We need a small six-axis robot arm for customers who load machines and assemble small parts. They have full cells and little floor space, and the people who move these arms about want one under 50 kg. It carries 4 kg, hand included, at 649 mm reach to the wrist centre, and repeats within 0.03 mm. It has to do 360°/s at the waist, 300°/s at the shoulder and 600°/s at the tool flange. The waist turns at least 200° either way, the shoulder leans 100° forward and back at any waist angle, and the wrist bends 100° either way. Waist, shoulder and elbow need mechanical end stops in case the software fails. Work is indoors, IP40.

It bolts to our usual stand: four M8 on a 160 mm square, with locating pins touching 98 mm to the side and 104 mm in front of the waist axis. The tool face is ISO 9409-1-31.5-4-M5. Every arm ships with a bought force sensor, 80 mm across and 31 long plus a 4 mm pilot, on a 50 spigot with four M5 on a 66 circle; it's rated 200 N and 4 N m. Take the load's centre as 50 mm beyond the sensor. The controller is a separate cabinet: 200 V, 1,200 W of motors in total, and it holds the amplifiers and stop circuit. Customers hate loose cables, so wiring and one 4 mm air line run inside as far as the forearm. They also want places to tie a cable of their own outside, good for a 50 N pull.

We'll build about 1,000 a year. It's a mid-priced product: cost counts, but not ahead of accuracy. We have machining centres, lathes, sheet metal, painting and assembly in house. Around us are sand, gravity and pressure foundries, forgers, rubber and plastics moulders, platers and the usual drive and bearing suppliers.

---

**What 4 kg at 649 mm asks of each axis**

The links are 310 from shoulder to elbow, then 335 along the forearm with a 50 offset: 310 + √(335² + 50²) = 649. The flange is 85 beyond the wrist centre. With adapter and sensor, the load's centre lies 132 + 50 = 182 beyond it.

- Wrist: 4 × 9.81 × 0.182 = 7.1 N m, about 8 with the wrist's own weight. With the wrist bent square, J4 carries the same.
- Elbow, stretched level: 4 × 9.81 × 0.517 = 20 N m, estimated at 35 with the links.
- Shoulder: 4 × 9.81 × 0.827 = 32 N m, estimated at 90 with the links.

| Axis | Drive | Holds, N m | Rated / peak, N m | Top speed, and at the motor |
|---|---|---|---|---|
| J1 waist | 400 W, belt 1:1, 80:1 | no weight | 56 / 137 | 420°/s, 5,600 rpm |
| J2 shoulder | 400 W, direct, 100:1 | 90 | 95 / 204 | 336°/s, 5,600 |
| J3 elbow | 150 W, belt 1.25:1, 100:1 | 35 | 40 / 82 | 250°/s, 5,208 |
| J4 roll | 100 W, belt 1.33:1, 50:1 | 8 | 9 / 34 | 540°/s, 6,000 |
| J5 bend | 100 W, belt 1:1, 50:1 | 8 | 11 / 23 | 623°/s, 5,192 |
| J6 flange | 50 W, belt and mitre gears 1:1, 50:1 | inertia | 5 / 16 | 720°/s, 6,000 |

The motors add up to 1,200 W. At J3 a 100 W motor would give 40 × 0.32/0.48 = 27 N m, which is too little. Each motor has a 24 V brake and an absolute encoder.

**Choices that set the layout**

| Choice | Alternative | Why it loses |
|---|---|---|
| Strain wave reducers | Planetary gears | One arc minute of play is 0.19 mm at 649 mm; the target is 0.03 |
| J6 motor in the forearm | Motor behind the flange | An 80 long motor that clears the J5 bearing moves the load at least 56 further out: 4 × 9.81 × 0.238 = 9.3 N m, over J4's 9 before the wrist's weight |
| Waist stop with a loose dog | Fixed lug | A fixed lug allows less than 360° in all; the brief needs 400° |
| Aluminium castings | Iron castings | Drives weigh about 14 of the 42 kg. Most of the rest is castings, and iron is 2.7 times as dense |

**Shoulder and elbow: drive on one side, harness on the other**

The J2 motor lies on its axis inside the barrel, so this joint has no belt. The reducer fills the left side, and the motor reaches across the barrel behind it. The right side has a 92 bore for the harness inside a thin 100 × 125 × 13 ball bearing. The elbow has its belt-driven reducer on the right and takes the harness on the left, through a 65 × 85 × 10 bearing.

One ear and one fork side are therefore separate, doweled plates. The arm slides into the left ear and the elbow onto its reducer before these plates close the joints.

**A wrist driven from behind**

J5 and J6 motors lie across the forearm, with a belt under each side cover. The J6 belt turns a cross shaft on the J5 axis, and mitre gears turn the corner. A shim behind each gear sets the mesh.

Bending J5 also turns this shaft, and the controller subtracts that. With J5 and J6 both at top speed the J6 motor would need up to 6,000 + 104 rpm, so J6 has to slow slightly there.

**Stops that give before metal does**

- J1: a lug under the turntable pushes a steel dog round a groove in the base. The dog meets one of two urethane buffers at 245° either way.
- J2: the arm's back meets a rubber pad at -105°, its front a bought rubber buffer at 121°. With the waist within about ±65°, the arm would run into the connector box or its plugs from about -113° on, and a pad flat on the roof would stop it only at -120°. The pad therefore sits on a cast boss, 22 to 29 high. It is only 6 thick, as a thicker one would give more: even squeezed flat it lets the arm go 6/97 rad, or 3.5°, further, to about -108.5°. The boss costs 16° of backward lean where the box is out of the way.
- J3: a steel striker runs in a groove in the elbow, with a buffer at each end, met at -1° and 164.2°.

J4 to J6 have software limits only.

**Getting twelve lines through a turning waist**

Ten motor and encoder leads, the tool cable and the air tube rise through a 25 bore tube in the J1 reducer, with an earth wire. Six lines continue through a 16 bore tube at J4. Rubber bushes grip the bundle where it leaves each tube, so it twists inside. At J2 it crosses the axis in a free bow between two clips.

A block on the forearm carries the tool socket and two air outlets. Four steel posts take the customer's cable.

**Materials and processes at 1,000 a year**

| Pieces | Material | Process, and what it asks |
|---|---|---|
| Links, side plates, deep covers, connector box | Aluminium A356 | Sand cast, mostly with cores, then milled; 1.2° draft on main walls, 2 mm stock on machined faces |
| Lids, flat covers, brackets, motor and tie plates | Steel DC01 or S235 | Laser cut, at most one bend |
| Tool flange, trunnion, cross shaft, J2 adapter | Steel C45 | Turned, then drilled or milled |
| Pulleys on the reducers, guide tubes, sensor adapter | Aluminium 6061-T6 | Turned, then drilled or milled |
| Strikers; dog | Steel C45 | Milled from bar; laser cut plate |
| Cable posts | 11SMnPb30 | Turned from bar |
| Gaskets and stop pad | NBR sheet | Die cut |
| Liners, bushes; J1 and J3 buffers | NBR; urethane rubber | Press moulded |

The links are nearly closed boxes, which a cutter can't hollow from solid. Sand cores can, and at this volume patterns suit better than a family of large metal dies. Motors, reducers, belts, bearings, connectors and the sensor are bought.

**Building it round its harness**

1. Fit the J1 drive to the base, then buffers, dog and shoulder. Draw in the harness while floor and roof are open.
2. Build the upper arm with its J2 drive on the bench, slide it into the left ear, then close the right.
3. Add the J3 drive, elbow and left fork side, then the J4 drive, extension and forearm.
4. Fit the wrist, trunnion, motors and belts. Tension, grease, set origins and close the covers.

The belt-driven motors sit on sliding plates for belt tension. Reducers have grease inlets and plugged drains. The J1 and J4 belts surround the harness: a new J1 belt passes over the sockets taken out of the panel, and for J4 six lines must be drawn back.

**Check against the brief**

The change asked for at the sensor is not in the model yet: it still has the one rated at 4 N m.

| Target | Verdict |
|---|---|
| 4 kg load | To be tested: J2 has 95 N m for an estimated 90, which is above its reducer's nominal 87 but under the permitted average of about 140; J4 has 9 for about 8. Both moments must first be worked out from the finished parts' masses |
| 649 mm reach | Met |
| Repeats within 0.03 mm | To be tested |
| 360, 300 and 600°/s | Met by gearing: 420, 336 and 720 |
| Waist ±200° | Met: ±240 |
| Shoulder ±100° at any waist angle | Met: 120 forward and 104 back |
| Wrist ±100° | Met: ±120; -100, without margin, when a straight plug is in the tool socket |
| End stops on three axes | Fitted; J2's rear pad and boss are placed to hold the arm by about -108.5°, before the connector box or its plugs at about -113°. At full speed the 4 kg alone bring ½ × 4 × (5.86 × 0.827)² = 47 J to 2.2 cm³ of rubber, more than it can absorb, so the boss's strength must be worked out before release. Full-speed impact to be tested |
| 200 V, 1,200 W | Met |
| IP40 | Missed as drawn: J5's 5 mm origin hole opens from the wrist's slot into the space under the left side cover, where no 1 mm wire may enter. It needs a plug. The rest is to be tested; most covers have gaskets, but the elbow cover, roof lid, bottom plate and the connector box's covers lie metal on metal |
| Under 50 kg | Met: 41.8 with sensor and machine plugs |
| Stand, ISO face, sensor | Fits met: M8 on 160 with faces at 98 and 104, M5 on 31.5, and a 50 spigot with M5 on 66. Force is within the rating in a steady 360°/s turn at full stretch: 4 × 6.28² × 0.831 = 131 N outward and 39 N of weight make 137 of 200. At rest 4 kg puts up to 4 × 9.81 × 0.085 = 3.3 N m on the sensor's 4. Missed in motion: with the tool hanging down at full reach, 360°/s at the waist makes 4 × 6.28² × 0.649 × 0.085 = 8.7 N m. One of two things must change before release, and the buyer is asked which: a sensor of this size and weight with a higher moment rating, or a controller that slows heavy loads, here to under 360 × √(4/8.7) = 244°/s, lower still with the tool tilted inward, where its weight adds, and so short of the 360 asked for? Either way the load in motion, emergency stops included, is to be tested |
| Lines inside to the forearm | Met |
| 50 N on a tied cable | To be tested; pulled at 30 high, a post's foot, 7 outside and 4.5 inside, gapes below 50 × 30/1.24 = 1,210 N of clamp, and the screw's torque must be set to give more |
| Mid-priced | Not costed; castings and bought drives must be priced before release |

Trade-offs I accept:

- The harness twists ±240° over roughly 175 mm at J1, beyond what jacketed torsion cable is rated for. It uses loose greased cores and is a wear part. A core worn through could put 200 V on the arm, so before release a twist test must set when the harness is changed, and the controller must be proven to cut power at an earth fault.
- The elbow's fold stop is only 0.2° past its travel, because the forearm would soon touch the arm.
- Encoder backup cells must be changed one at a time, with the controller switched off and locked, because the 200 V drive power ends in the same box and an emergency stop doesn't isolate it.

design.py (build123d, millimetres) builds the pieces and their assembly, and ends with product, the parts list, where each made piece names the folder of its shop programs. Its other words: bodies: what moves as one, the first standing still; joins: how the copies of a body hold; joints: a tree, each at 0 in the pose drawn; stops: copies that meet at the end of a range; couples: gears, screws, belts and cables; followers: pushed along until they touch; cables: drawn only; order: each copy with the way it comes from, and how far; show: about six seconds of the product at work; stands: false if it is held, hung or bolted down; mounted: what a wall, door or bench holds; pushed: stays until it is moved on; yearly: how many are made in a year; spec: the ratings, loads, sizes and flows of such a product; drives: what moves each axis; tools: tool points with their payload; tolerances: datums, sizes and fits that matter, by piece. Part 1 of 6:

FILE: design.py
"""Six-axis industrial arm, 4 kg payload, 649 reach. Each casting is drawn in the frame of its link: x along the joint's axis, y forward, z up."""
import functools
import math
from collections import namedtuple

from build123d import *


# ---- Axes and pose
J2_HEIGHT, UPPER_ARM, ELBOW_OFFSET, FOREARM, FLANGE = 350, 310, 50, 335, 85
POSE = {"J1": 90, "J2": 0, "J3": 135, "J4": 0, "J5": 45, "J6": 0}
TRAVEL = {"J1": (-240, 240), "J2": (-104, 120), "J3": (0, 164), "J4": (-200, 200), "J5": (-120, 120), "J6": (-360, 360)}

# ---- Foundry and shop
DRAFT, STOCK, WALL, COVER_WALL, BLEND, LEAD_IN = 1.2, 2, 5, 3.5, 3, 0.5
EDGE_BREAK = 0.3  # the programs chamfer the machined edges that a hand meets, and small pieces are tumbled
PRESS, TIGHT, FLOAT = 0.08, 0.02, 0.3  # interference of turned pieces, and of bearings and dowels; end play of a support bearing
GASKET_SHEET, GASKET = 0.6, 0.5  # as cut, and as squeezed
PITCH = {3: 0.5, 4: 0.7, 5: 0.8, 6: 1, 8: 1.25, 12: 1, 16: 1.5}  # M12 and M16 are fine
CLEARANCE = {3: 3.4, 4: 4.5, 5: 5.5, 8: 9}
DOWEL, CLOCK_PIN, PIN_SEAT, SLIP = 4, 3, 4.5, 0.02  # a pin clocks each reducer's flange and output
DiamondPin = namedtuple("DiamondPin", "d shank head_d head")  # beside a pilot, which centres a bought unit, the pin only stops it turning
REDUCER_PIN, SENSOR_PIN = DiamondPin(CLOCK_PIN, 4, 4, 3), DiamondPin(DOWEL, 6, DOWEL, 4)
PIN_HOLE = 3.5  # depth of a reducer's blind pin holes: the head stops on the link, and is shut in between the two
PIN_LAND, PIN_FLANK, PIN_NECK, PIN_LEAD, PIN_PLAY = 0.6, 30, (0.25, 0.5), 0.4, 0.006  # of a diamond pin: land, angle of its flanks, undercut, lead-in, and what its head is under size
ORIGIN_PIN, J6_ORIGIN_PIN = 5, 3  # a gauge pin through two links sets an axis' origin
O_RING_ROOM = 1.2  # depth of a seat for a cord of 1.5

# ---- Bought drives
Reducer = namedtuple("Reducer", "size flange_d flange_t bolt_circle bolts bolt start body_d depth out_z out_d out_circle out_bolts out_bolt pin_circle bore shaft_d input_d input_z input_circle")
SIZE_25 = Reducer(25, 115, 9, 102, 12, 4, 15, 90, 27.5, 21, 76, 57, 12, 5, 57, 29, 35, 42, -33.5, 35.5)
SIZE_20 = Reducer(20, 95, 8, 84, 12, 3, 15, 74, 25.5, 19, 62, 46, 8, 4, 46, 0, 10, 34, -31.5, 27.5)
SIZE_17 = Reducer(17, 84, 7, 74, 12, 3, 15, 64, 28.5, 20, 54, 40, 12, 3, 40, 19, 24, 32, -35.5, 25.5)
FLAT_17 = Reducer(17, 62, 5, 56, 8, 3, 22.5, 50, 2, 24, 40, 31.5, 12, 3, 15, 0, 8, 8, -13, 0)
KEYED_25 = SIZE_25._replace(start=0)
FRONT_ON = "J5"  # this reducer lies on its flange's front, the others on the back
GREASE_GAP, GREASE_WAY, FLUSH_PORT = 0.6, 2.5, 3  # room round a flexspline; bore of the ways into it; thread and length of the small nipples and drains
PILOT, OUTPUT_THREAD = 2, 8  # depth of the recess that centres a link on a reducer's output, and of the output's threads
J6_NOSE_D, J6_NOSE, J6_SHAFT, J6_SHOULDER_D = 22, 28.5, 41, 10  # bearing nose and input shaft of the flange's reducer
Motor = namedtuple("Motor", "square length flange_t pilot_d bolt_circle bolt shaft_d shaft")
MOTOR_400 = Motor(60, 104, 7, 50, 70, 5, 14, 30)
MOTOR_150 = Motor(40, 96, 5, 30, 45, 3, 8, 15)  # the small motors are ordered with short shafts
MOTOR_100 = Motor(40, 90, 5, 30, 45, 3, 8, 12)
MOTOR_50 = Motor(40, 80, 5, 30, 45, 3, 8, 12)
BRAKE_FROM, ENCODER_FROM = 0.58, 0.8  # parts of a motor's length
POWER_PLUG, ENCODER_PLUG, PLUG_HEIGHT, PLUG_SOCKET = (8, 10, 1.5), (5, 11, 1.5), 11, 3  # neither enters the other's socket, and both pass the J4 tube
Key = namedtuple("Key", "width length in_shaft in_hub")
LARGE_KEY, SMALL_KEY = Key(5, 16, 3, 2.3), Key(2, 8, 1.2, 1)
Belt = namedtuple("Belt", "pitch width teeth driven driver")
J1_BELT, J3_BELT, J4_BELT = Belt(5, 12, 56, 32, 32), Belt(3, 9, 130, 50, 40), Belt(3, 6, 64, 40, 30)
J5_BELT, J6_BELT = Belt(3, 6, 125, 24, 24), Belt(3, 6, 92, 24, 24)
Tooth = namedtuple("Tooth", "land back groove_width groove_depth flank")
TOOTH = {3: Tooth(0.38, 0.8, 2, 1.3, ((0.92, 0), (0.8, 0.6), (0.35, 1.1))), 5: Tooth(0.57, 1.2, 3, 2.2, ((1.4, 0), (1.3, 1.1), (0.55, 1.9)))}
Hollow = namedtuple("Hollow", "width recess")  # pulleys on the reducers' input flanges
J1_PULLEY, J3_PULLEY, J4_PULLEY = Hollow(14, 3), Hollow(9.6, 4.3), Hollow(9, 1.5)
PULLEY_SCREWS, SET_SCREW = 4, 4
MITRE_TEETH, MITRE_FACE, MITRE_BACK, MITRE_HUB, MITRE_SCREW = 20, 4.2, 20, 16, 16.3
SHIM = (8.1, 14, 0.5)  # behind each mitre gear; its thickness is chosen to set the mesh
PLATE_LENGTH, PLATE_WIDTH, PLATE_T, PLATE_SLIDE = 42, 57, 3, 3  # slotted plate of the 40 square motors
PLATE_SLOTS, PLATE_EYES = [(u, v) for u in (-10, 10) for v in (-24, 24)], [(0, -24), (0, 24)]  # a spring balance pulls at the eyes to tension the belt
J4_SLOTS, J4_PLATE_DROP = [(-13, -25), (13, -25), (20, 25)], 32.5  # the belt passes where a fourth screw would be
J4_WEDGE, WEDGE_HOLE, WEDGE_BITE = (0, -26), 9, 3.25  # a countersunk screw tensions the J4 belt: its cone bears on the plate this far from its axis
MOTOR_WINDOW = (45, 41.4, 4.2)
J2_BEARING, J3_BEARING, J5_BEARING, CROSS_BEARING = (100, 125, 13), (65, 85, 10), (40, 52, 7), (8, 16, 5)

# ---- Base
BASE_HEIGHT, FOOT, FOOT_HEIGHT, FOOT_SEAT, FOOT_BOLTS, FOOT_CORNER = 199, 200, 20, 19, 160, 24
FOOT_BOLT, FOOT_WASHER = 35, 1.6  # length and thickness, both M8
LOBE_REACH, LOBE_CORNER, SIDE_LOBE, END_LOBE, BASE_BACK, FRONT_FLAT = 111, 102, 58, 64, 105, 106
BASE_WALL, TABLE_WALL, ARM_WALL, BASE_RIB_X, ARM_RIBS = 12.5, 12, 6.5, 20, (100, 140, 180)
DECK_RIM, DECK_DROP, DECK_UNDER, J1_SEAT, J1_WELL = 88, 11, 168, 182, 118
RIB_PANEL, RIB_PANEL_Z, RIB_PITCH, RIB_GROOVE, RIB_DEPTH, RIB_COUNT = (84, 92), 128, 9, 5, 3, 9
LEDGES_Z = (102, 180)
BASE_WINDOW, BASE_WINDOW_Z = (92, 142, 10), 84
FLOOR_OPENING, FLOOR_PLATE, FLOOR_X, FLOOR_RECESS, FLOOR_T, FLOOR_PLATE_T = (140, 84, 16), (160, 108, 20), -20, 7, 16, 4
FLOOR_HOLES = [(u, v) for u in (-62, 0, 62) for v in (-48, 48)]
J1_MOTOR_Z, BRACKET_T, BRACKET_WIDTH, BRACKET_TIP, BRACKET_TOP = 121, 4, 76, -138, 190
BRACKET_HOLES, BRACKET_SLOTS = [(u, v) for u in (-25, 25) for v in (166, 180)], [(-126, v) for v in (-25, 0, 25)]
NUT_PLATE, NUT_PLATE_X, NUT_PLATE_T, NUT_PLATE_EYE = (120, 70, 6), -88, 5, (-142.5, 0)
DATUM_SIDE, DATUM_FRONT, DATUM_HEIGHT = 98, 104, 8  # reference faces of the foot, pushed against three pins of the stand
J1_PORT_Z, NIPPLE_HOLE, J1_ORIGIN_R, J1_ORIGIN_AT = 175, 10, 77, 60  # the gauge pin goes in at this angle of J1
BASE_EARTH, LUG_T, LUG_LENGTH = (-51, 150), 0.8, 12
JIG_HOLES = [(-84, -53), (-84, 53)]

# ---- Connector box
BOX_BACK, BOX_WIDTH, BOX_BOTTOM, BOX_BROW, BOX_SLOPE, BOX_FLANGE = 190, 128, 4, 122, 30, 8
BOX_HOLES = [(-52, 30), (52, 30), (-48, 182), (48, 182)]
LID, LID_WINDOW, LID_ALONG, NAME_PLATE, NAME_PLATE_T = (76, 122, 4), (50, 108, 6), 39, (50, 100, 2), 0.8
LID_HOLES, LID_FLAP, FLAP_HOLES, LID_BEND = [(u, v) for u in (-30, 32) for v in (-53, 53)], 16, [(-111, -55), (-111, 55)], 1  # the lid is bent over the brow
PANEL, PANEL_WINDOW, PANEL_Z, PANEL_T = (122, 148, 4), (114, 122, 5), 82, 3
PANEL_HOLES = [(u, v) for u in (-50, 50) for v in (-68, 68)]
Socket = namedtuple("Socket", "at d flange holes plug")
POWER_SOCKET, SIGNAL_SOCKET = Socket((-14, 34), 36, 46, 37, 52), Socket((35, 38), 26, 36, 28, 44)
AIR_INLET, EARTH_STUD = (-44, -12), (44, -12)
HATCH, HATCH_WINDOW, HATCH_AT, HATCH_FACE, HATCH_T = (70, 90, 4), (54, 66, 5), (-147, 65), 61.5, 3
HATCH_HOLES = [(u, v) for u in (-29, 29) for v in (-39, 39)]
CELL_D, CELL_LENGTH = 14.3, 50.3
HOLDER, HOLDER_HOLES, CELL_PITCH = (49, 58, 15), [(-7.75, 18), (7.75, -18)], 15.5
BOARD, BOARD_T, BOARD_AT, BOARD_STANDOFF = (70, 40, 2), 1.6, (0, -36), 10
BOARD_HOLES = [(u, v) for u in (-31, 31) for v in (-16, 16)]
SHEET, THIN_SHEET = 2, 1.5

# ---- Shoulder, from the J2 axis
TABLE_R, TABLE_UNDER, TABLE_FLOOR, TABLE_STEP, RIDGE, ROOF_SLOPE, RIDGE_R, ROOF_HOLE = 86, -149, -141, -134, -91, 30, 6, 68
EAR = [(0, 0, 81), (-26, -107, 22), (0, -101, 31), (26, -107, 22)]
EAR_IN, EAR_OUT, EAR_EDGE, EAR_ROOM, EAR_SEAT, CAP_FACE, CAP_SEAT = 63.5, 103, 7, 146, 92, 102.5, 97
CAP_D, CAP_TOP_D, CAP_HEIGHT, NIPPLE_SEAT = 68, 32, 13.5, 5.5
CAP_THREAD, CAP_STEM, CAP_RELIEF, CAP_SEAL, CAP_PINS = 16, 10, (13.6, 2.5), 21.6, [(-6.5, 0), (6.5, 0)]
EAR_PAD, EAR_PAD_HOLES, VENT = (0, 64), [(-15, 64), (15, 64)], (29, -77)
MARK_PAD, MARK_PAD_Z, MARK_PAD_LENGTH, EAR_BLEND = (30, 8, 2), 78, 31, 8
GUSSETS, GUSSET_T, GUSSET_FOOT, GUSSET_R = (-41, -25, 25, 41), 4, 56, 89
J2_ORIGIN = (0, 72)
ROOF_LID_WIDTH, ROOF_LID_SLOPE, ROOF_LID_HOLES = 74, 45, [(-32, 37), (32, 37)]  # a straight driver reaches them past the barrel
STOP_PAD, STOP_PAD_AT, STOP_PAD_T = (14, 26, 3), (43, 84), 6  # its middle: x, and the distance from the J2 axis along the arm's back
STOP_PAD_ANGLE, STOP_PAD_BOSS = 105, 31  # backward lean at which the pad is met; height of its boss, from within the roof
SIDE_PLATE_OUT, SIDE_PLATE_WEB = 80, 70.5
SIDE_POCKET = [(-32, -104.5, 8), (-31, -114, 8), (0, -118.5, 8), (31, -114, 8), (32, -104.5, 8)]
SIDE_HOLES, SIDE_DOWELS = [(-32, -116), (-19, -119), (19, -119), (32, -116)], [(-21, -110), (21, -110)]
SIDE_PASSAGE, SIDE_PASSAGE_D, SIDE_EARTH = (0, -112), 24, (-28, -84)
SHOULDER_COVER_HOLES, SHOULDER_COVER_SEAT = [(-46, 52), (46, 52), (-47, -84), (47, -84)], 96
J2_ADAPTER_D, J2_ADAPTER_T, J2_ADAPTER_CIRCLE, J2_ADAPTER_SPIGOT = 89, 10, 78, 60

# ---- Upper arm
BARREL_R, BARREL_HALF, J2_BOSS, J2_SEAT, HUB_BORE = 80, 62, 118, 71, 92
J2_DRAIN_X, J2_DRAIN_ANGLE = -58, 225  # low on the plain barrel, between two flange screws
ARM_HALF, ARM_BACK, ARM_FRONT, ARM_SETBACK, ARM_CROWN, ARM_TOP, ELBOW_SWING = 55, 72, 48, 0.2, 9, 234, 97
BACK_CHAMFER, BACK_BLENDS = (22, 10), (30, 4)  # the back rolls over into the top
BACK_COVER, BACK_WINDOW, BACK_COVER_Z, BACK_SEAT = (98, 166, 5), (72, 134, 8), 124, 70
BACK_HOLES = [(u, v) for u in (-43, 43) for v in (-75, 0, 75)]
FORK_LEAN, FORK_IN, FORK_OUT, FORK_STEP, FORK_FOOT = 17, 51.5, 63, -84, 56
TINE = [(0, 0, 58), (-14, -124, 35), (0, -115, 46), (14, -124, 35)]
FORK_PAD, FORK_PAD_AT, FORK_WINDOW = (62, 52, 14), -127, (34, 26, 8)
FORK_HOLES, FORK_DOWELS = [(-24, -108), (24, -108), (-19, -145), (19, -145)], [(-26, -126), (26, -126)]
J3_SEAT, J3_BOSS, J3_PORT_R, J3_ORIGIN_R, J3_ORIGIN_ANGLE = 40.5, 96, 31, 48, 30
TINE_COVE, TINE_HOLE = 8, (56, -4)
ARM_COVER_HEIGHT, ARM_COVER_PEAK, ARM_COVER_CROWN, ARM_COVER_SWEEP, ARM_COVER_EDGE, ARM_COVER_SEAT = 30.5, -90, 120, 850, 6, 77
ARM_COVER_HOLES = [(0, 48), (-45, -51), (45, -51), (-37, -127), (37, -127)]
ARM_COVER_PADS = [((0, 26), 30, 0, 23.5), ((-38, -94), 28, 90, 27), ((38, -94), 28, 90, 27)]  # middle, hole spacing, turn, height
PAD_WIDTH = 9
INDEX_PLATE, INDEX_PLATE_AT, INDEX_HOLE = (10, 46, 1.5), -28, (0, 8)

# ---- Elbow
ELBOW_R, ELBOW_HALF, ELBOW_FRONT, ELBOW_CHIN, ELBOW_INSIDE = 57, 50, 63, -50, 45.5
HEAD_HALF, HEAD_HEIGHT, TOP_CROWN, SIDE_CROWN, CORNER = 49.5, 51, 160, 265, 10
DOME_CENTRE, DOME_SPLIT, DOME_TILT, DOME_END = (5, 8), 28, 30, -74
DOME_HOLES, DOME_SEAT = [(-33, -63), (33, -63), (-24, 85), (24, 85)], 13
SECTOR_IN, SECTOR_OUT, SECTOR_FROM, SECTOR_TO, SECTOR_FACE, SECTOR_HOLE_R, SECTOR_HOLE_ANGLES = 59, 76, 134, 204, 44.5, 68, (156, 190)
J3_WELL, J3_WEB, J3_HUB_BORE = 100, 16.5, 55
J4_SEAT, J4_MOTOR_X, J4_MOTOR_Y, MOTOR_ROOM_FLOOR, J4_ORIGIN_Y = 84, -9, 37.5, -26, 79
ARCH_GAP, ARCH_SEAL, ARCH_SEAL_X = 1.5, (6, 3), 43
CHIN_LUG, CHIN_LUG_HALF = [(67, -28, 7.5), (45, -24, 14)], 8

# ---- Forearm, from the J3 axis along the J4 line
ROOT_START, ROOT_END, ROOT_WEB, COLLAR_END, COLLAR_HALF, FOREARM_HEIGHT = 64, 140, 111, 152, 56, 49
FOREARM_HALF, SLOT_START, SLOT_HALF, TINE_BOSS, TINE_BOSS_R, J5_SEAT = 41.5, 263, 34, 29, 35, 37
COLLAR_HOLES, COLLAR_DOWELS = [(u, v) for u in (-46, 46) for v in (-22, 22)], [(-46, 0), (46, 0)]
ACCESS_PORT = (78, 4)
COLLAR_NOTCH, COVER_REAR = (12, 12, 2.5), 7.2  # room for the collar screws in the thick rear wall of a side cover
SIDE_COVER_START, SIDE_COVER_R, SIDE_COVER_HEIGHT, SIDE_COVER_CROWN, SIDE_COVER_SEAT = 153, 43, 18, 135, 48.5
SIDE_COVER_HOLES = [(159, -35), (159, 35), (273, -35), (273, 35), (371.5, 0)]
SIDE_COVER_BOSSES, SIDE_COVER_BOSS_HEIGHT = [(231, -32), (231, 32)], 16.5
TOP_COVER, TOP_WINDOW, TOP_COVER_Y, TOP_FACE, TOP_COVER_HEIGHT, TOP_COVER_SEAT = (66, 110, 8), (40, 84, 8), 197, 45, 20, 52
TOP_HOLES, TOP_BOSSES = [(u, v) for u in (-27.5, 27.5) for v in (-48, 0, 48)], [(u, v) for u in (-15, 15) for v in (-47, 47)]
BLOCK, BLOCK_Y, BLOCK_HOLES, BLOCK_SCREW_SEAT = (30, 38, 19), -2, [(-10, -14), (10, 14)], 15
AIR_PORTS, AIR_GALLERY, SIGNAL_U, SIGNAL_WELL, SIGNAL_WELL_V = (-11, 6), 8, -4, (12, 18, 4), 1
BUSH_D, BUSH_BORE, BUSH_AT, TOOL_PLUG, TOOL_PLUG_AT = 10, 7.5, (SIGNAL_U, -2), (7, 16), (1.5, 200, 32)  # the plug passes the bush

# ---- Wrist, from the wrist centre
WRIST_R, WRIST_HALF, WRIST_BACK, NECK_D, NECK_TOP, J6_SEAT, J5_WEB = 35, 27, 34, 65, -37, 50, 13
WRIST_COVER, WRIST_COVER_Z, WRIST_WINDOW, WRIST_WINDOW_AT = (46, 44, 4), -20, 22, (0, 4)
WRIST_COVER_HOLES = [(u, v) for u in (-17, 17) for v in (-15, 15)]
RING_END, FLANGE_D, FLANGE_COLLAR, RING_HOLE, RING_PEGS, RING_PEG_Z = 72, 60, 79, 3.2, (57, 123, 237, 303), -61
J5_PORT_R, J5_ORIGIN, J6_ORIGIN_Z = 18, (-28, -30), (-44, -76)
PILOT_D, PILOT_BORE, PILOT_BORE_DEPTH, TOOL_CIRCLE, TOOL_DOWEL = 40, 20, 6, 31.5, 5  # ISO 9409-1-31.5-4-M5
OUTPUT_ANGLES = (75, 105, 165, 195, 255, 285)
FLANGE_SCREW_SEAT, ADAPTER_SCREW_SEAT, SENSOR_SCREW_SEAT = 5, 5, 12
ADAPTER_D, ADAPTER_T, ADAPTER_COLLAR, SENSOR_D, SENSOR_T, SENSOR_CIRCLE, SENSOR_LEAD = 78, 15, 3, 80, 31, 66, 130
ADAPTER_HOLE, SENSOR_LAMP = (-12, -91), (57, -108)  # angle and height
GLAND_DROP, GLAND_LENGTH = 14, 5
SENSOR_SPIGOT, SENSOR_PILOT = 50, 4
POST_D, POST_HEAD, POST_LENGTH, POST_RIM = 7, 11, 34, 4
ELBOW_POST, FOREARM_POST, POST_LEAN = (-12, 56, 99.5), (-37.5, 266, 43.5), 13.5  # the forearm's post stands square on the crown, so it leans out of the sensor's sweep

# ---- Mechanical stops. Strikers, dog and buffers are changed after a hard hit
Striker = namedtuple("Striker", "width foot foot_t lug height screws")  # foot and lug: from and to which radius
STRIKER_HALF, BUFFER_T, BUFFER_GRIP = 10, 12, 0.1  # a lug spans twice this angle; depth of a buffer, and its oversize a side
# J1: the turntable's striker runs all round the inner lane of a groove in the deck, and pushes a steel dog against a buffer in the outer lane, at 245 either way
J1_STRIKER = Striker(25, (48, 69.5), 8, (64.5, 69.5), 10.5, [(53.5, -6), (53.5, 6)])
STOP_IN, STOP_LANE, STOP_OUT, STOP_DEPTH, STOP_PLAY, DOG_T = 64, 71, 83, 9.3, 0.3, 10  # the dog is plate as rolled; a buffer sits below the groove's floor by more than it can lift
ABUTMENT_AT, ABUTMENT, J1_BUFFER, DOG = 90, 20, 65, 30  # angles
# J2: the arm's back meets the pad on the rear slope's boss, at -105, and its front a rubber buffer on the front slope, at 121
J2_BUFFER, J2_BUFFER_PLATE, J2_BUFFER_STUD, J2_BUFFER_AT, J2_BUFFER_BOSS = (30, 30), 2, 10, (0, 63), 9
# J3: the left tine's striker runs in a groove in the elbow's side, with a buffer at each end
J3_STRIKER, J3_STRIKER_ANGLE, J3_STRIKER_SEAT = Striker(20, (46.5, 76), 5, (43, 51.5), 13, [(59, 0), (70, 0)]), 295, 60.2
J3_GROOVE, J3_STOPS, STRETCH_BUFFER, FOLD_BUFFER = (42, 53), (-1, 164.2), 12, 7  # radii; where the buffers are met; the angles that they span

# ---- What guides and holds the harness
CABLE_D, EARTH_D, LANE, BEND, EARTH_ROW = 4, 2.5, 4.2, 12.5, 1.8  # the leads lie in rows and columns, a lane apart
J1_TUBE_WALL, J4_TUBE_WALL, TUBE_COLLAR, J1_TUBE_END, J4_TUBE_END = 1.5, 1, 3, 128, 32
COLLAR_RELIEF = 0.3  # a tube's collar stays this far inside its recess, so that the reducer's output seats on the link alone
TUBE_NOSE, TUBE_WINDOW, TUBE_WINDOW_Z, BUSH_LENGTH, BUSH_SLIT, BUSH_GRIP, J4_TWIST = 19, 6.2, 12, 13, 0.5, 0.1, 24  # through the window a tie squeezes a slit bush onto the leads
MOUTH_GRIP, MOUTH_LIP, MOUTH_WALL, MOUTH_R, MOUTH_STRETCH = 4.5, 3, 2, 2.5, 0.025  # rubber rings, stretched over the tubes' free ends
LINER_WALL, LINER_LENGTH, LINER_LIP, WAY_LINER, WAY_LIP = 1.5, 10, (3, 2), 22, 2  # rubber liners of the hubs of J2 and J3, and of the shoulder's cable way
CLIP_WIDTH, CLIP_BAND, CLIP_LINER, CLIP_REACH = 9, 0.6, 1.5, 15
SIDE_CLIP, HUB_CLIP, FORK_CLIP = (CLIP_REACH, -90.5), (CLIP_REACH, 15.5), (CLIP_REACH, -94)  # their screws
HUB_GAP, HUB_PLATE_D, HUB_NOTCH, HUB_POSTS, HUB_STANDOFF = 37, 86, (22, 36, 4), [(-27, 27), (27, 27)], 25  # the harness passes over the J2 motor, and a plate behind it carries the arm's clip
HUB_SEAT = SIDE_PLATE_OUT - PLATE_T - HUB_STANDOFF
TiePlate = namedtuple("TiePlate", "at rows edges foot leg notch screws")  # an angle of sheet, to whose leg the bundle is tied
BASE_TIE = TiePlate((38, 81.7), 3, (-17, 8), 30, 21, 14, [(10, -13), (24, -13)])
ELBOW_TIE = TiePlate((-37.3, -10.3, 16), 2, (-6, 6), 31, 13.5, 8.3, [(19, 0), (26.5, 0)])
TIE_WIDTH, TIE_T, TIE_NOTCH = 4.8, 1.2, (2.5, 5.5)

# ---- Frames of the links, as posed
X, Y, Z = Vector(1, 0, 0), Vector(0, 1, 0), Vector(0, 0, 1)
BASE = Pos(0, 0, FOOT_BOLT - FOOT_SEAT - FOOT_WASHER)  # the top of the stand; the foot bolts reach this far into it
SHOULDER = BASE * Pos(0, 0, J2_HEIGHT)
ARM = SHOULDER * Rot(-POSE["J2"], 0, 0)
ON_FORK = Pos(0, 0, UPPER_ARM) * Rot(-FORK_LEAN, 0, 0)
FORK = ARM * ON_FORK
ELBOW = ARM * Pos(0, 0, UPPER_ARM) * Rot(90 - POSE["J3"], 0, 0)
FORE = ELBOW * Pos(0, 0, ELBOW_OFFSET)
WRIST = FORE * Pos(0, FOREARM, 0) * Rot(90 - POSE["J5"], 0, 0)
UP, DOWN = (Align.CENTER, Align.CENTER, Align.MIN), (Align.CENTER, Align.CENTER, Align.MAX)
FLIP, CENTRE = Rot(180, 0, 0), [(0, 0)]


# ---- Planes that look out of a piece, outlines and drafted solids
def right(x):
    return Plane((x, 0, 0), x_dir=Y, z_dir=X)


def left(x):
    return Plane((-x, 0, 0), x_dir=-Y, z_dir=-X)


def front(y):
    return Plane((0, y, 0), x_dir=-X, z_dir=Y)


def back(y):
    return Plane((0, y, 0), x_dir=X, z_dir=-Y)


def top(z):
    return Plane((0, 0, z), x_dir=X, z_dir=Z)


def under(z):
    return Plane((0, 0, z), x_dir=X, z_dir=-Z)


def at(plane, u, v, turn=0):
    """The plane with its origin moved to u, v, and turned."""
    return Plane(plane.location * Pos(u, v) * Rot(0, 0, turn))


def radial(r, angle, z):
    """The plane that looks out from the z axis."""
    return Plane(Rot(0, 0, angle) * at(right(r), 0, z).location)


def polar(r, angle):
    return r * math.cos(math.radians(angle)), r * math.sin(math.radians(angle))


def ring(d, count, start=0):
    return [polar(d / 2, start + 360 * k / count) for k in range(count)]


def rounded(size, grow=0, middle=(0, 0)):
    """A rectangle (width, height, corner radius)."""
    with BuildSketch() as outline:
        with Locations(middle):
            RectangleRounded(size[0] + 2 * grow, size[1] + 2 * grow, max(size[2] + grow, 1))
    return outline.sketch


def hull(discs, grow=0):
    """The outline that a band takes round discs (x, y, radius), listed anticlockwise."""
    discs = [(Vector(x, y), r + grow) for x, y, r in discs]
    pairs = list(zip(discs, discs[1:] + discs[:1]))
    leaves = [math.degrees(math.atan2((b - a).Y, (b - a).X) - math.acos((r - s) / (b - a).length)) for (a, r), (b, s) in pairs]
    with BuildSketch() as outline:
        with BuildLine():
            for k, ((a, r), (b, s)) in enumerate(pairs):
                CenterArc(a, r, leaves[k - 1], (leaves[k] - leaves[k - 1]) % 360)
                Line(a + polar(r, leaves[k]), b + polar(s, leaves[k]))
        make_face()
    return outline.sketch


def disc(d):
    with BuildSketch() as outline:
        Circle(d / 2)
    return outline.sketch


def arc_band(inside, outside, start, sweep, corner):
    """Part of a ring, with rounded corners."""
    with BuildSketch() as outline:
        with BuildLine():
            for radius in (inside, outside):
                CenterArc((0, 0), radius, start, sweep)
            for angle in (start, start + sweep):
                Line(polar(inside, angle), polar(outside, angle))
        make_face()
        fillet(outline.vertices(), corner)
    return outline.sketch


def drafted(plane, outline, height, both=False, draft=DRAFT):
    """The outline drawn up from the plane, narrowing as it goes."""
    face = outline.face()
    face = plane.location * (face if face.normal_at().Z > 0 else -face)
    with BuildPart() as solid:
        extrude(face, amount=height, taper=draft)
        if both:
            mirror(about=plane)
    return solid.part


def cored(plane, outline, depth):
    """A room with the corners at its far end rounded."""
    with BuildPart() as room:
        extrude(outline, amount=depth, dir=Z)
        fillet(room.faces().sort_by(Axis.Z)[-1].edges(), BLEND)
    return plane.location * room.part


def rod(plane, d, start, end):
    return plane.location * Solid.make_cylinder(d / 2, end - start, top(start))


def turned(profile):
    """The solid of a half section, (radius, z) round its outline."""
    with BuildPart() as solid:
        with BuildSketch(Plane.XZ):
            with BuildLine():
                Polyline(*profile, close=True)
            make_face()
        revolve(axis=Axis.Z)
    return solid.part


def broken(profile, size=LEAD_IN):
    """The half section (anticlockwise) with its square outside corners chamfered."""
    points, out = [Vector(*p) for p in profile], []
    for k, p in enumerate(points):
        a, b = p - points[k - 1], points[(k + 1) % len(points)] - p
        square = abs(a.dot(b)) < 1e-6 and a.cross(b).Z > 0 and p.X > 0 and min(a.length, b.length) > 2 * size
        out += [p - a.normalized() * size, p + b.normalized() * size] if square else [p]
    return [(p.X, p.Y) for p in out]


# ---- Machined features. Each cuts the piece being built, and is noted in CUTS for the piece's programs.
Cut = namedtuple("Cut", "kind name plane sizes tools")
CUTS = []


def cut(kind, name, plane, tools, **sizes):
    CUTS.append(Cut(kind, name, plane, sizes, [plane.location * tool for tool in tools]))
    add(CUTS[-1].tools, mode=Mode.SUBTRACT)


def face_off(name, plane):
    cut("face", name, plane, [Solid.make_box(1200, 1200, 20, Plane((-600, -600, 0)))])


def pocket(name, plane, outline, rise, corner):
    """Clears the outline from rise above the plane down to it."""
    cut("pocket", name, plane, [Solid.extrude(outline.face(), Z * rise)], outline=outline, rise=rise, corner=corner)


def bore(name, plane, d, depth, seat=False, rise=0):
    """A seat is finished to H7 and has a lead-in."""
    mouth = [(d / 2, -LEAD_IN), (d / 2 + LEAD_IN, 0)] if seat else [(d / 2, rise)]
    cut("bore", name, plane, [turned([(0, -depth), (d / 2, -depth), *mouth, (0, rise)])], d=d, depth=depth, seat=seat, rise=rise)


def spigot(name, plane, d, outside, rise, lead=False):
    """Clears a ring down to the plane and leaves a round standing on it."""
    tip = [(d / 2 - LEAD_IN, rise), (d / 2, rise - LEAD_IN)] if lead else [(d / 2, rise)]
    cut("spigot", name, plane, [turned([(d / 2, 0), (outside / 2, 0), (outside / 2, rise), *tip])], d=d, outside=outside, rise=rise, lead=lead)


def drill_point(d, depth):
    return [(0, -depth - d / 2 * math.tan(math.radians(20))), (d / 2, -depth)]


def holes(name, plane, points, d, depth, rise=0):
    drill = turned([*drill_point(d, depth), (d / 2, rise), (0, rise)])
    cut("drill", name, plane, [Pos(*p) * drill for p in points], points=points, d=d, depth=depth, rise=rise)


def tapped(name, plane, points, d, depth, rise=0, drilled=0):
    core, drilled = round(d - PITCH[d], 1), drilled or depth + 2 * PITCH[d]
    tap = turned([*drill_point(core, drilled), (core / 2, -depth), (d / 2, -depth), (d / 2, rise), (0, rise)])
    cut("tap", name, plane, [Pos(*p) * tap for p in points], points=points, d=d, depth=depth, core=core, drilled=drilled, rise=rise)


def reamed(name, plane, points, d, depth):
    core, drilled = round(d - 0.2, 1), depth + 1
    reamer = turned([*drill_point(core, drilled), (core / 2, -depth), (d / 2, -depth), (d / 2, 0), (0, 0)])
    cut("ream", name, plane, [Pos(*p) * reamer for p in points], points=points, d=d, depth=depth, core=core, drilled=drilled, rise=0)


def spot_face(name, plane, points, d, rise):
    """Counterbores with their floor on the plane."""
    cut("spot", name, plane, [Pos(*p) * Solid.make_cylinder(d / 2, rise) for p in points], points=points, d=d, rise=rise)


def flange_holes(reducer):
    return ring(reducer.bolt_circle, reducer.bolts, reducer.start)


def flange_pin(reducer):
    """Midway between two screws."""
    return polar(reducer.bolt_circle / 2, 90 + (reducer.start + 180 / reducer.bolts) % (360 / reducer.bolts))


def output_pin(reducer):
    return polar(reducer.pin_circle / 2, 180 / reducer.out_bolts)


def flange_seat(name, plane, reducer, depth):
    """Screws and pin of a reducer's flange."""
    tapped(f"{name} reducer screws", plane, flange_holes(reducer), reducer.bolt, depth)
    reamed(f"{name} flange pin", plane, [flange_pin(reducer)], CLOCK_PIN - TIGHT, PIN_SEAT)


def output_pin_seat(name, output, reducer, web):
    """output: the reducer's face, which looks into the link. The hole goes through the web, so that the pin can be driven out."""
    reamed(f"{name} output pin", Plane(at(output, *output_pin(reducer)).location * FLIP), CENTRE, CLOCK_PIN - TIGHT, web + 0.5)


def striker_seat(name, plane, size, corner):
    """plane: the striker's own. The seat's walls take the blow, and it runs on past the foot's square corners."""
    start, end = size.foot
    pocket(f"{name} striker seat", plane.offset(-size.foot_t), rounded((end - start + 2 * corner, size.width + 0.1, corner), middle=((start + end) / 2, 0)), size.foot_t, corner)


# ---- Belt drives: the driven pulley at the origin, the motor's along x
def pitch_r(belt, teeth):
    return teeth * belt.pitch / (2 * math.pi)


def span(belt):
    """Distance between the shafts at which the belt is taut, and the lean of its runs."""
    r1, r2, c = pitch_r(belt, belt.driven), pitch_r(belt, belt.driver), belt.teeth * belt.pitch / 2
    for _ in range(20):
        lean = math.asin((r1 - r2) / c)
        c = (belt.teeth * belt.pitch - r1 * (math.pi + 2 * lean) - r2 * (math.pi - 2 * lean)) / (2 * math.cos(lean))
    return c, lean


def on_belt(belt, s, h):
    """The point s along the loop, clockwise from the top of the driven pulley, and h outside the pitch line."""
    (c, a), r1, r2 = span(belt), pitch_r(belt, belt.driven), pitch_r(belt, belt.driver)
    run, wrap = c * math.cos(a), r2 * (math.pi - 2 * a)
    if s < run:
        return (r1 + h) * math.sin(a) + s * math.cos(a), (r1 + h) * math.cos(a) - s * math.sin(a)
    if s < run + wrap:
        t = math.pi / 2 - a - (s - run) / r2
        return c + (r2 + h) * math.cos(t), (r2 + h) * math.sin(t)
    s -= run + wrap
    if s < run:
        return c + (r2 + h) * math.sin(a) - s * math.cos(a), -(r2 + h) * math.cos(a) - s * math.sin(a)
    t = a - math.pi / 2 - (s - run) / r1
    return (r1 + h) * math.cos(t), (r1 + h) * math.sin(t)


class Drive:
    """Places of a belt, its motor and its pulleys, each pulley turned so that its grooves take the belt's teeth."""

    def __init__(self, belt, link, plane, motor_below):
        (c, a), p = span(belt), belt.pitch
        self.belt = link * plane.location
        self.turn = math.degrees(math.pi / 2 - a + p / 2 / pitch_r(belt, belt.driven))
        driver_turn = math.degrees(math.pi / 2 - a - (p / 2 - c * math.cos(a)) % p / pitch_r(belt, belt.driver))
        self.driven = self.belt * Rot(0, 0, self.turn)
        self.driver = self.belt * Pos(c, 0) * Rot(0, 0, driver_turn)
        self.rotor = self.driver * Pos(0, 0, -motor_below)
        self.motor = self.belt * Pos(c, 0, -motor_below)


J1_BELT_Z = J1_SEAT + SIZE_25.input_z + J1_PULLEY.recess - J1_PULLEY.width / 2
J3_BELT_X = J3_SEAT - SIZE_20.input_z - J3_PULLEY.recess + J3_PULLEY.width / 2
J4_BELT_Y = J4_SEAT + SIZE_17.input_z + J4_PULLEY.recess - J4_PULLEY.width / 2
SMALL_BELT = J4_BELT_Y - J4_MOTOR_Y  # from a small motor's flange to the middle of its belt
J1_MOTOR_X, J3_MOTOR_T = -span(J1_BELT)[0], -span(J3_BELT)[0]
J4_LEAN = math.degrees(math.asin(-J4_MOTOR_X / span(J4_BELT)[0]))
J4_MOTOR_Z = ELBOW_OFFSET - span(J4_BELT)[0] * math.cos(math.radians(J4_LEAN))
J5_MOTOR_Y, J6_MOTOR_Y = FOREARM - span(J5_BELT)[0], FOREARM - span(J6_BELT)[0]
J1_DRIVE = Drive(J1_BELT, BASE, at(top(J1_BELT_Z), 0, 0, 180), J1_BELT_Z - J1_MOTOR_Z)
J3_DRIVE = Drive(J3_BELT, FORK, at(right(J3_BELT_X), 0, 0, -90), J3_BELT_X - FORK_OUT)
J4_DRIVE = Drive(J4_BELT, ELBOW, at(front(J4_BELT_Y), 0, ELBOW_OFFSET, J4_LEAN - 90), SMALL_BELT)
J5_DRIVE = Drive(J5_BELT, FORE, at(right(FOREARM_HALF + SMALL_BELT), FOREARM, 0, 180), SMALL_BELT)
J6_DRIVE = Drive(J6_BELT, FORE, at(left(FOREARM_HALF + SMALL_BELT), -FOREARM, 0), SMALL_BELT)

# ---- Faces on which other pieces sit
BOX_TOP = Plane((-BOX_BROW, 0, BASE_HEIGHT), x_dir=(-math.cos(math.radians(BOX_SLOPE)), 0, -math.sin(math.radians(BOX_SLOPE))), z_dir=(-math.sin(math.radians(BOX_SLOPE)), 0, math.cos(math.radians(BOX_SLOPE))))
LID_FACE = at(BOX_TOP, LID_ALONG, 0)
PANEL_FACE = at(left(BOX_BACK), 0, PANEL_Z)
HATCH_SEAT = at(back(-HATCH_FACE), *HATCH_AT)
FLOOR_FACE = at(under(FLOOR_RECESS), FLOOR_X, 0)
ROOFS = [Plane(Pos(0, 0, RIDGE) * Rot(0, 0, turn) * Rot(-ROOF_SLOPE, 0, 0)) for turn in (0, 180)]  # front, rear; v runs down the slope
BACK_FACE = at(back(-BACK_SEAT), 0, BACK_COVER_Z)
TINE_LEAN = math.degrees(math.acos((TINE[0][2] - TINE[1][2]) / math.hypot(*TINE[1][:2]))) - 90 + math.degrees(math.atan(TINE[1][0] / TINE[1][1]))
INDEX_FACE = Plane(Rot(TINE_LEAN * -1, 0, 0) * at(back(-TINE[0][2] + 0.5), -(FORK_IN + FORK_OUT) / 2, INDEX_PLATE_AT).location)
DOME_FACE = Plane(Rot(90 - DOME_TILT, 0, 0) * Pos(0, 0, DOME_SPLIT))
TOP_SEAT = at(top(TOP_FACE), 0, TOP_COVER_Y)
BLOCK_SEAT = at(TOP_SEAT.offset(GASKET + TOP_COVER_HEIGHT), 0, BLOCK_Y)
WRIST_COVER_FACE = at(back(-WRIST_BACK), 0, WRIST_COVER_Z)
POST_SEAT = Plane(Pos(*FOREARM_POST) * Rot(0, -POST_LEAN, 0))
ACCESS_SEATS = [at(side(HEAD_HALF + 0.5), s * ACCESS_PORT[0], s * ACCESS_PORT[1]) for side, s in ((right, 1), (left, -1))]
J4_PLATE_BOSSES = [(u - J4_MOTOR_X, v + J4_MOTOR_Z) for u, v in J4_SLOTS]
J4_WEDGE_BOSS = (J4_WEDGE[0] - J4_MOTOR_X, J4_WEDGE[1] + J4_MOTOR_Z)
J1_STRIKER_FACE, J3_STRIKER_FACE = at(under(TABLE_UNDER), 0, 0, 180), at(right(-FORK_IN), 0, 0, J3_STRIKER_ANGLE)
J3_STRIKER_HOLES = [polar(r, 180 - J3_STRIKER_ANGLE) for r, _ in J3_STRIKER.screws]
J1_BUFFER_STARTS, DOG_AT = (ABUTMENT_AT + ABUTMENT / 2, ABUTMENT_AT - ABUTMENT / 2 - J1_BUFFER), ABUTMENT_AT + 180
DOG_RUN = 180 - ABUTMENT / 2 - J1_BUFFER - DOG / 2  # either way
J2_BUFFER_SEAT = at(ROOFS[0], *J2_BUFFER_AT).offset(J2_BUFFER_BOSS)
STOP_PAD_SEAT = Plane(Rot(STOP_PAD_ANGLE, 0, 0) * at(front(-BACK_SEAT - GASKET - SHEET - STOP_PAD_T), -STOP_PAD_AT[0], STOP_PAD_AT[1]).location)  # parallel to the back cover when they meet
J3_GROOVE_FLOOR = at(left(ELBOW_HALF - BUFFER_T), 0, 0, 270 + FORK_LEAN - J3_STRIKER_ANGLE)  # in it the striker stands at minus the angle of J3
J3_GROOVE_FROM, J3_GROOVE_TO = -J3_STOPS[1] - STRIKER_HALF - FOLD_BUFFER, STRIKER_HALF - J3_STOPS[0] + STRETCH_BUFFER
BASE_TIE_FACE, ELBOW_TIE_FACE = at(left(BASE_BACK), -BASE_TIE.at[0], BASE_TIE.at[1], -90), at(top(ELBOW_TIE.at[2]), *ELBOW_TIE.at[:2], -90)
BRACKET_Z = J1_MOTOR_Z + NUT_PLATE_T
J5_OUTPUT_HOLES = [polar(FLAT_17.out_circle / 2, angle - 90) for angle in OUTPUT_ANGLES]
SECTOR_HOLES = [polar(SECTOR_HOLE_R, 180 - angle) for angle in SECTOR_HOLE_ANGLES]
J5_FLANGE = J5_SEAT + FLAT_17.flange_t
J5_OUTPUT = J5_FLANGE - FLAT_17.out_z
J6_OUTPUT = J6_SEAT + FLAT_17.out_z
J1_MOTOR_HOLES = [(J1_MOTOR_X + u, v) for u, v in ring(MOTOR_400.bolt_circle, 4, 45)]
FEET = [(u * FOOT_BOLTS / 2, v * FOOT_BOLTS / 2) for u in (-1, 1) for v in (-1, 1)]

# ---- Grease goes in at a reducer's first port, and the old comes out at the second, its plug removed. J2 is fed through its cap
J1_PORTS = [at(left(BASE_BACK), 0, J1_PORT_Z), at(right(FRONT_FLAT), 0, J1_PORT_Z)]
J2_DRAIN = Plane(Rot(J2_DRAIN_ANGLE, 0, 0) * at(front(BARREL_R - 1.5), -J2_DRAIN_X, 0).location)
J3_PORTS = [at(right(J3_SEAT + SIZE_20.depth), 0, s * J3_PORT_R) for s in (1, -1)]
J4_PORTS = [Plane(at(back(0), 0, ELBOW_OFFSET).location * radial(SIZE_17.flange_d / 2, turn + math.degrees(ACCESS_PORT[1] / HEAD_HALF), -ACCESS_PORT[0]).location) for turn in (0, 180)]
J5_PORTS = [at(right(J5_FLANGE + FLAT_17.depth), FOREARM, s * J5_PORT_R) for s in (1, -1)]
J6_PORTS = [radial(FLAT_17.flange_d / 2 - 0.1, turn, -J6_SEAT - FLAT_17.flange_t / 2) for turn in (0, 180)]


# ==== Base. Each casting has a raw body with its machining stock, and the room that its core leaves.
def base_plan(inset=0, sides=0, rear=0):
    """Four lobes; the walls of the side lobes lean for draft."""
    w, e, reach, corner = SIDE_LOBE - inset, END_LOBE - inset, LOBE_REACH - inset, LOBE_CORNER - inset
    lean, stern = 1.5, -BASE_BACK - STOCK + rear
    with BuildSketch() as plan:
        with BuildLine():
            for s in (1, -1):
                Polyline((stern - 2, 0), (stern, s * e), (-w, s * e), (lean - w, s * (corner - sides)))
                ThreePointArc((lean - w, s * (corner - sides)), (0, s * (reach - sides)), (w - lean, s * (corner - sides)))
                Polyline((w - lean, s * (corner - sides)), (w, s * e), (corner - 8, s * e))
            ThreePointArc((corner - 8, e), (reach - 3, 0), (corner - 8, -e))
        make_face()
        fillet([v for v in plan.vertices() if v.Y and v.X > -w - 1], 6)
    return plan.sketch

@functools.cache
def base_casting():
    height = BASE_HEIGHT + STOCK
    with BuildPart() as body:
        lobes = extrude(Pos(0, 0, -2 * STOCK) * base_plan(), amount=height + 2 * STOCK, dir=Z)
        # the deck falls away outside the turntable, and the rear lobe stays level
        add(turned([(DECK_RIM - 5, height), (DECK_RIM + 45, BASE_HEIGHT - DECK_DROP - 8.4), (DECK_RIM + 45, 220), (DECK_RIM - 5, 220)]), mode=Mode.SUBTRACT)
        fillet(body.faces().filter_by(GeomType.CONE)[0].edges().filter_by(lambda e: e.center().Z < height - 0.01 and e.geom_type != GeomType.LINE), BLEND)
        add(lobes & Solid.make_box(200, 2 * END_LOBE + 8, 300, Plane((-200 - SIDE_LOBE, -END_LOBE - 4, 100))))
        split(bisect_by=right(FRONT_FLAT), keep=Keep.BOTTOM)  # a flat on the front lobe stands on the fixture
        # the side lobes tuck in to the foot
        with BuildSketch(Plane.YZ):
            for s in (1, -1):
                Polygon(*[(s * FOOT / 2, 8), (s * FOOT / 2, -10), (s * 130, -10), (s * 130, 70), (s * (LOBE_REACH + 1), 70)][::s], align=None)
        extrude(amount=FOOT / 2, both=True, mode=Mode.SUBTRACT)
        with BuildPart(mode=Mode.PRIVATE) as foot:
            extrude(Pos(0, 0, -2 * STOCK) * rounded((FOOT - 1, FOOT - 1, FOOT_CORNER)), amount=FOOT_HEIGHT + 10)
            add(drafted(back(0), rounded((FOOT - 2, FOOT_HEIGHT + 22, 4), middle=(0, FOOT_HEIGHT / 2 - 8)), FOOT / 2 + 5, both=True), mode=Mode.INTERSECT)
        add(foot.part)
        add(drafted(back(0), rounded((300, height + 3 * STOCK, 2), middle=(0, BASE_HEIGHT / 2)), 130, both=True), mode=Mode.INTERSECT)
        # ribbed panel in each side lobe, and ledges on its flanks
        for plane in (back(-LOBE_REACH - 1), front(LOBE_REACH + 1)):
            inward = Plane(plane.location * Pos(0, RIB_PANEL_Z) * Rot(180, 0, 0))
            floor = [extrude(base_plan(sides=k * RIB_DEPTH), amount=height, dir=Z, mode=Mode.PRIVATE) for k in (1, 2)]
            add(drafted(inward, rounded((*RIB_PANEL, 4)), 16, draft=5) - floor[0], mode=Mode.SUBTRACT)
            for k in range(RIB_COUNT):
                groove = rounded((RIB_GROOVE + 1, RIB_PANEL[1] - 8, 2), middle=((k - RIB_COUNT // 2) * RIB_PITCH, 0))
                add(drafted(inward, groove, 16, draft=3) - floor[1], mode=Mode.SUBTRACT)
        for plane in (back(1 - END_LOBE), front(END_LOBE - 1)):
            for z in LEDGES_Z:
                add(drafted(plane, rounded((2 * SIDE_LOBE + 5, 9, 2), middle=(0, z)), LOBE_CORNER - END_LOBE - 7, draft=2))
    with BuildPart() as room:
        extrude(Pos(0, 0, FLOOR_T) * base_plan(BASE_WALL, 3, 12), amount=BASE_HEIGHT, dir=Z)
        fillet(room.faces().sort_by(Axis.Z)[0].edges(), BLEND)
        hub, deck, groove = J1_WELL / 2 + 8, BASE_HEIGHT - BASE_WALL, BASE_HEIGHT - BUFFER_T - 7  # the deck is thicker under the stop's groove
        add(turned([(0, DECK_UNDER), (hub - 4, DECK_UNDER), (hub, DECK_UNDER + 4), (hub, groove - 4), (hub + 4, groove), (DECK_RIM + 14, groove),
                    (DECK_RIM + 30, deck - DECK_DROP - 2), (150, deck - DECK_DROP - 2), (150, 230), (0, 230)]), mode=Mode.SUBTRACT)
        with Locations(*[(u * BASE_RIB_X, v * 90) for u in (-1, 1) for v in (-1, 1)]):  # ribs from the deck to the floor
            Box(BASE_WALL - 1, 64, BASE_HEIGHT, align=UP, mode=Mode.SUBTRACT)
        with Locations((90, 0)):
            Box(64, BASE_WALL - 1, BASE_HEIGHT, align=UP, mode=Mode.SUBTRACT)
        with Locations((-90, 0, DECK_UNDER)):  # carries the grease way
            Box(64, BASE_WALL - 1, BASE_HEIGHT, align=UP, mode=Mode.SUBTRACT)
        add([rod(at(left(BASE_BACK), u, v), 13, -20, 0) for u, v in BOX_HOLES], mode=Mode.SUBTRACT)
        add(rod(top(0), SIZE_25.body_d - 2 * STOCK, DECK_UNDER - 5, BASE_HEIGHT + 12))
        add(rod(top(0), J1_WELL - 2 * STOCK, J1_SEAT + STOCK, BASE_HEIGHT + 12))
        extrude(Pos(FLOOR_X, 0, -12) * rounded(FLOOR_OPENING), amount=FLOOR_T + 14)
        extrude(at(left(BASE_BACK - 16), 0, BASE_WINDOW_Z).location * rounded(BASE_WINDOW, -STOCK), amount=28)
    return body.part, room.part


def casting(raw):
    """Starts a piece from its raw casting."""
    body, room = raw()
    add(body)
    add(room, mode=Mode.SUBTRACT)


def make_base():
    with BuildPart() as base:
        casting(base_casting)
        face_off("mounting face", under(0))
        pocket("bottom plate recess", FLOOR_FACE, rounded(FLOOR_PLATE, 0.5), FLOOR_RECESS, 10)
        tapped("bottom plate screws", FLOOR_FACE, FLOOR_HOLES, 4, 11)
        holes("foot bolts", under(0), FEET, CLEARANCE[8], FOOT_HEIGHT + 3)
        pocket("side reference face", under(DATUM_HEIGHT), rounded((FOOT + 20, 24, 10), middle=(0, -DATUM_SIDE - 12)), DATUM_HEIGHT, 10)
        pocket("front reference face", under(DATUM_HEIGHT), rounded((24, FOOT / 2, 10), middle=(DATUM_FRONT + 12, 0)), DATUM_HEIGHT, 10)
        face_off("deck", top(BASE_HEIGHT))
        for start in J1_BUFFER_STARTS:
            pocket("buffer seat", top(BASE_HEIGHT - BUFFER_T), arc_band(STOP_LANE, STOP_OUT, start, J1_BUFFER, 4), BUFFER_T, 4)
        pocket("groove for the dog", top(BASE_HEIGHT - STOP_DEPTH), arc_band(STOP_IN, STOP_OUT, J1_BUFFER_STARTS[0], 360 - ABUTMENT, 8), STOP_DEPTH, 8)
        pocket("lane for the striker", top(BASE_HEIGHT - STOP_DEPTH), arc_band(STOP_IN, STOP_LANE, ABUTMENT_AT - ABUTMENT, 2 * ABUTMENT, 3), STOP_DEPTH, 3)
        reamed("J1 origin", top(BASE_HEIGHT), [polar(J1_ORIGIN_R, ABUTMENT_AT)], ORIGIN_PIN, 8)
        spot_face("foot bolt seats", top(FOOT_SEAT), FEET, 18, 4)
        bore("reducer well", top(BASE_HEIGHT), J1_WELL, BASE_HEIGHT - J1_SEAT)
        bore("reducer seat", top(J1_SEAT), SIZE_25.body_d, J1_SEAT - DECK_UNDER + 1, seat=True)
        flange_seat("J1", top(J1_SEAT), SIZE_25, 9)
        tapped("lifting jig holes", top(BASE_HEIGHT), JIG_HOLES, 6, 16)
        face_off("box face", left(BASE_BACK))
        pocket("motor window", at(left(BASE_BACK - 13), 0, BASE_WINDOW_Z), rounded(BASE_WINDOW), 13, 10)
        tapped("bracket screws", left(BASE_BACK), BRACKET_HOLES, 5, 14)
        tapped("box screws", left(BASE_BACK), BOX_HOLES, 4, 14)
        tapped("earth screw", left(BASE_BACK), [BASE_EARTH], 4, 6.5)
        tapped("tie plate screws", BASE_TIE_FACE, BASE_TIE.screws, 3, 6)
        for port in J1_PORTS:
            tapped("grease way", port, CENTRE, 6, 8, drilled=FRONT_FLAT - SIZE_25.body_d / 2 + 1)
    return base.part


@functools.cache
def box_casting():
    height, depth = BASE_HEIGHT - BOX_BOTTOM, BOX_BACK - BASE_BACK
    middle = (0, BOX_BOTTOM + height / 2)
    with BuildPart() as body:
        add(drafted(left(BASE_BACK - STOCK), rounded((BOX_WIDTH, height + STOCK, 5), middle=(0, middle[1] + STOCK / 2)), depth + 2 * STOCK))
        split(bisect_by=BOX_TOP.offset(STOCK), keep=Keep.BOTTOM)
    with BuildPart() as room:
        add(cored(left(BASE_BACK + BOX_FLANGE), rounded((PANEL_WINDOW[0] + 1, height - 12, 6), middle=middle), depth - BOX_FLANGE - 7))
        split(bisect_by=BOX_TOP.offset(-6), keep=Keep.BOTTOM)
        extrude(left(BASE_BACK - 10).location * rounded((BRACKET_WIDTH + 6, height - 13, 5), middle=middle), amount=BOX_FLANGE + 12)
        extrude(left(BASE_BACK - 10).location * rounded((PANEL_WINDOW[0] - 2, 126, 8), middle=(0, 105)), amount=BOX_FLANGE + 12)
        extrude(PANEL_FACE.offset(-9).location * rounded(PANEL_WINDOW, -STOCK), amount=18)
    return body.part, room.part


def make_connector_box():
    with BuildPart() as box:
        casting(box_casting)
        face_off("joint face", right(-BASE_BACK))
        holes("box screws", right(-BASE_BACK), BOX_HOLES, CLEARANCE[4], BOX_FLANGE + 1)
        face_off("panel face", PANEL_FACE)
        pocket("panel window", PANEL_FACE.offset(-8), rounded(PANEL_WINDOW), 8, 5)
        tapped("panel screws", PANEL_FACE, PANEL_HOLES, 3, 9)
        pocket("battery cover seat", HATCH_SEAT, rounded(HATCH, 0.5), 3, 4)
        pocket("battery window", HATCH_SEAT.offset(-5), rounded(HATCH_WINDOW), 8, 5)
        tapped("battery cover screws", HATCH_SEAT, HATCH_HOLES, 3, 6)
        face_off("brow", top(BASE_HEIGHT))
        tapped("lid flap screws", top(BASE_HEIGHT), FLAP_HOLES, 3, 7.5)
        face_off("lid face", LID_FACE)
        pocket("lid window", LID_FACE.offset(-7), rounded(LID_WINDOW), 7, 6)
        tapped("lid screws", LID_FACE, LID_HOLES, 3, 7.5)
    return box.part


# ==== Shoulder
def roof(drop=0):
    """All that lies under the turntable's two slopes."""
    fall = 120 * math.tan(math.radians(ROOF_SLOPE))
    with BuildPart() as gable:
        with BuildSketch(Plane.YZ) as outline:
            Polygon((0, RIDGE - drop), (-120, RIDGE - drop - fall), (-120, RIDGE - 100), (120, RIDGE - 100), (120, RIDGE - drop - fall), align=None)
            fillet(outline.vertices().sort_by(Axis.Y)[-1], RIDGE_R)
        extrude(amount=120, both=True)
    return gable.part


@functools.cache
def shoulder_casting():
    with BuildPart() as ear:
        add(drafted(left(EAR_IN), hull(EAR), EAR_OUT - EAR_IN))
        fillet(ear.faces().sort_by(Axis.X)[0].edges(), EAR_EDGE)
        add(drafted(at(left(EAR_OUT - 2), *EAR_PAD), rounded((30 + PAD_WIDTH, PAD_WIDTH, 4.4)), 3.5, draft=5))
        add(drafted(left(EAR_IN), rounded(MARK_PAD, middle=(0, MARK_PAD_Z)), MARK_PAD_LENGTH))  # flat for the origin mark
        add(drafted(left(EAR_OUT - 2), disc(CAP_D - 1), 3.5, draft=5))  # a foot for the fixture, bored away last
    with BuildPart() as body:
        add(rod(top(0), 2 * TABLE_R, TABLE_UNDER - STOCK, RIDGE))
        add(roof(), mode=Mode.INTERSECT)
        fillet(body.edges().filter_by(GeomType.LINE, reverse=True).filter_by(lambda e: e.center().Z > TABLE_UNDER), BLEND)
        add(Solid.make_box(50, 200, 60, Plane((EAR_IN + STOCK, -100, TABLE_STEP + STOCK))), mode=Mode.SUBTRACT)
        turntable = body.part
        add(ear.part)
        fillet(new_edges(turntable, ear.part, combined=body.part), EAR_BLEND)
        add(drafted(J2_BUFFER_SEAT.offset(-J2_BUFFER_BOSS - 1), disc(J2_BUFFER[0] + 2), J2_BUFFER_BOSS + 1 + STOCK, draft=3))
        add(drafted(STOP_PAD_SEAT.offset(-STOP_PAD_BOSS), rounded(STOP_PAD, 1), STOP_PAD_BOSS + STOCK))
        for y in GUSSETS:  # they brace the joint face of the right ear
            foot, crest = RIDGE - (abs(y) + GUSSET_T) * math.tan(math.radians(ROOF_SLOPE)), -math.sqrt(GUSSET_R ** 2 - (abs(y) - GUSSET_T / 2) ** 2)
            with BuildSketch(back(y)):
                Polygon((GUSSET_FOOT, foot), (EAR_IN + STOCK, foot), (EAR_IN + STOCK, crest), (EAR_IN - BLEND, crest), align=None)
            extrude(amount=GUSSET_T / 2, both=True)
    with BuildPart() as room:
        add(rod(top(0), 2 * (TABLE_R - TABLE_WALL), TABLE_FLOOR + STOCK, RIDGE))
        add(roof(TABLE_WALL - 2), mode=Mode.INTERSECT)
        with Locations((6, 0)):
            Box(2 * (EAR_IN - 19), 200, 400, mode=Mode.INTERSECT)
        add(rod(top(0), ROOF_HOLE - 2 * STOCK, TABLE_FLOOR + 5, RIDGE + 8))
        add(rod(top(0), SIZE_25.bore - 2 * STOCK, TABLE_UNDER - 10, TABLE_FLOOR + 6))
        # the ear is a cup round the reducer, and hollow down to the turntable
        with BuildPart(mode=Mode.PRIVATE) as cup:
            add(rod(left(0), EAR_ROOM, EAR_IN - 5, EAR_SEAT - PILOT - STOCK))
            extrude(left(EAR_IN + WALL + 1).location * hull([(18, -66, 18), (-18, -66, 18), (-22, -100, 14), (22, -100, 14)]), amount=EAR_OUT - EAR_IN - 2 * WALL - 3, dir=-X)
        add(cup.part)
        add(turned([(44, 0), (EAR_ROOM / 2 - 1, 0), (EAR_ROOM / 2 - 1, 7), (EAR_ROOM / 2 - 5, 11), (48, 11), (44, 7)]).moved(left(EAR_SEAT - 7).location))
    return body.part, room.part


def tube_seat(plane, reducer, depth):
    """The guide tube's nose is bonded in the bore, and its collar lies on the recess' floor, shut in by the reducer's output."""
    bore("guide tube collar", plane, reducer.shaft_d + 8.2, TUBE_COLLAR)
    bore("guide tube", plane.offset(-TUBE_COLLAR), reducer.bore - 1 + 2 * SLIP, depth - TUBE_COLLAR, seat=True)
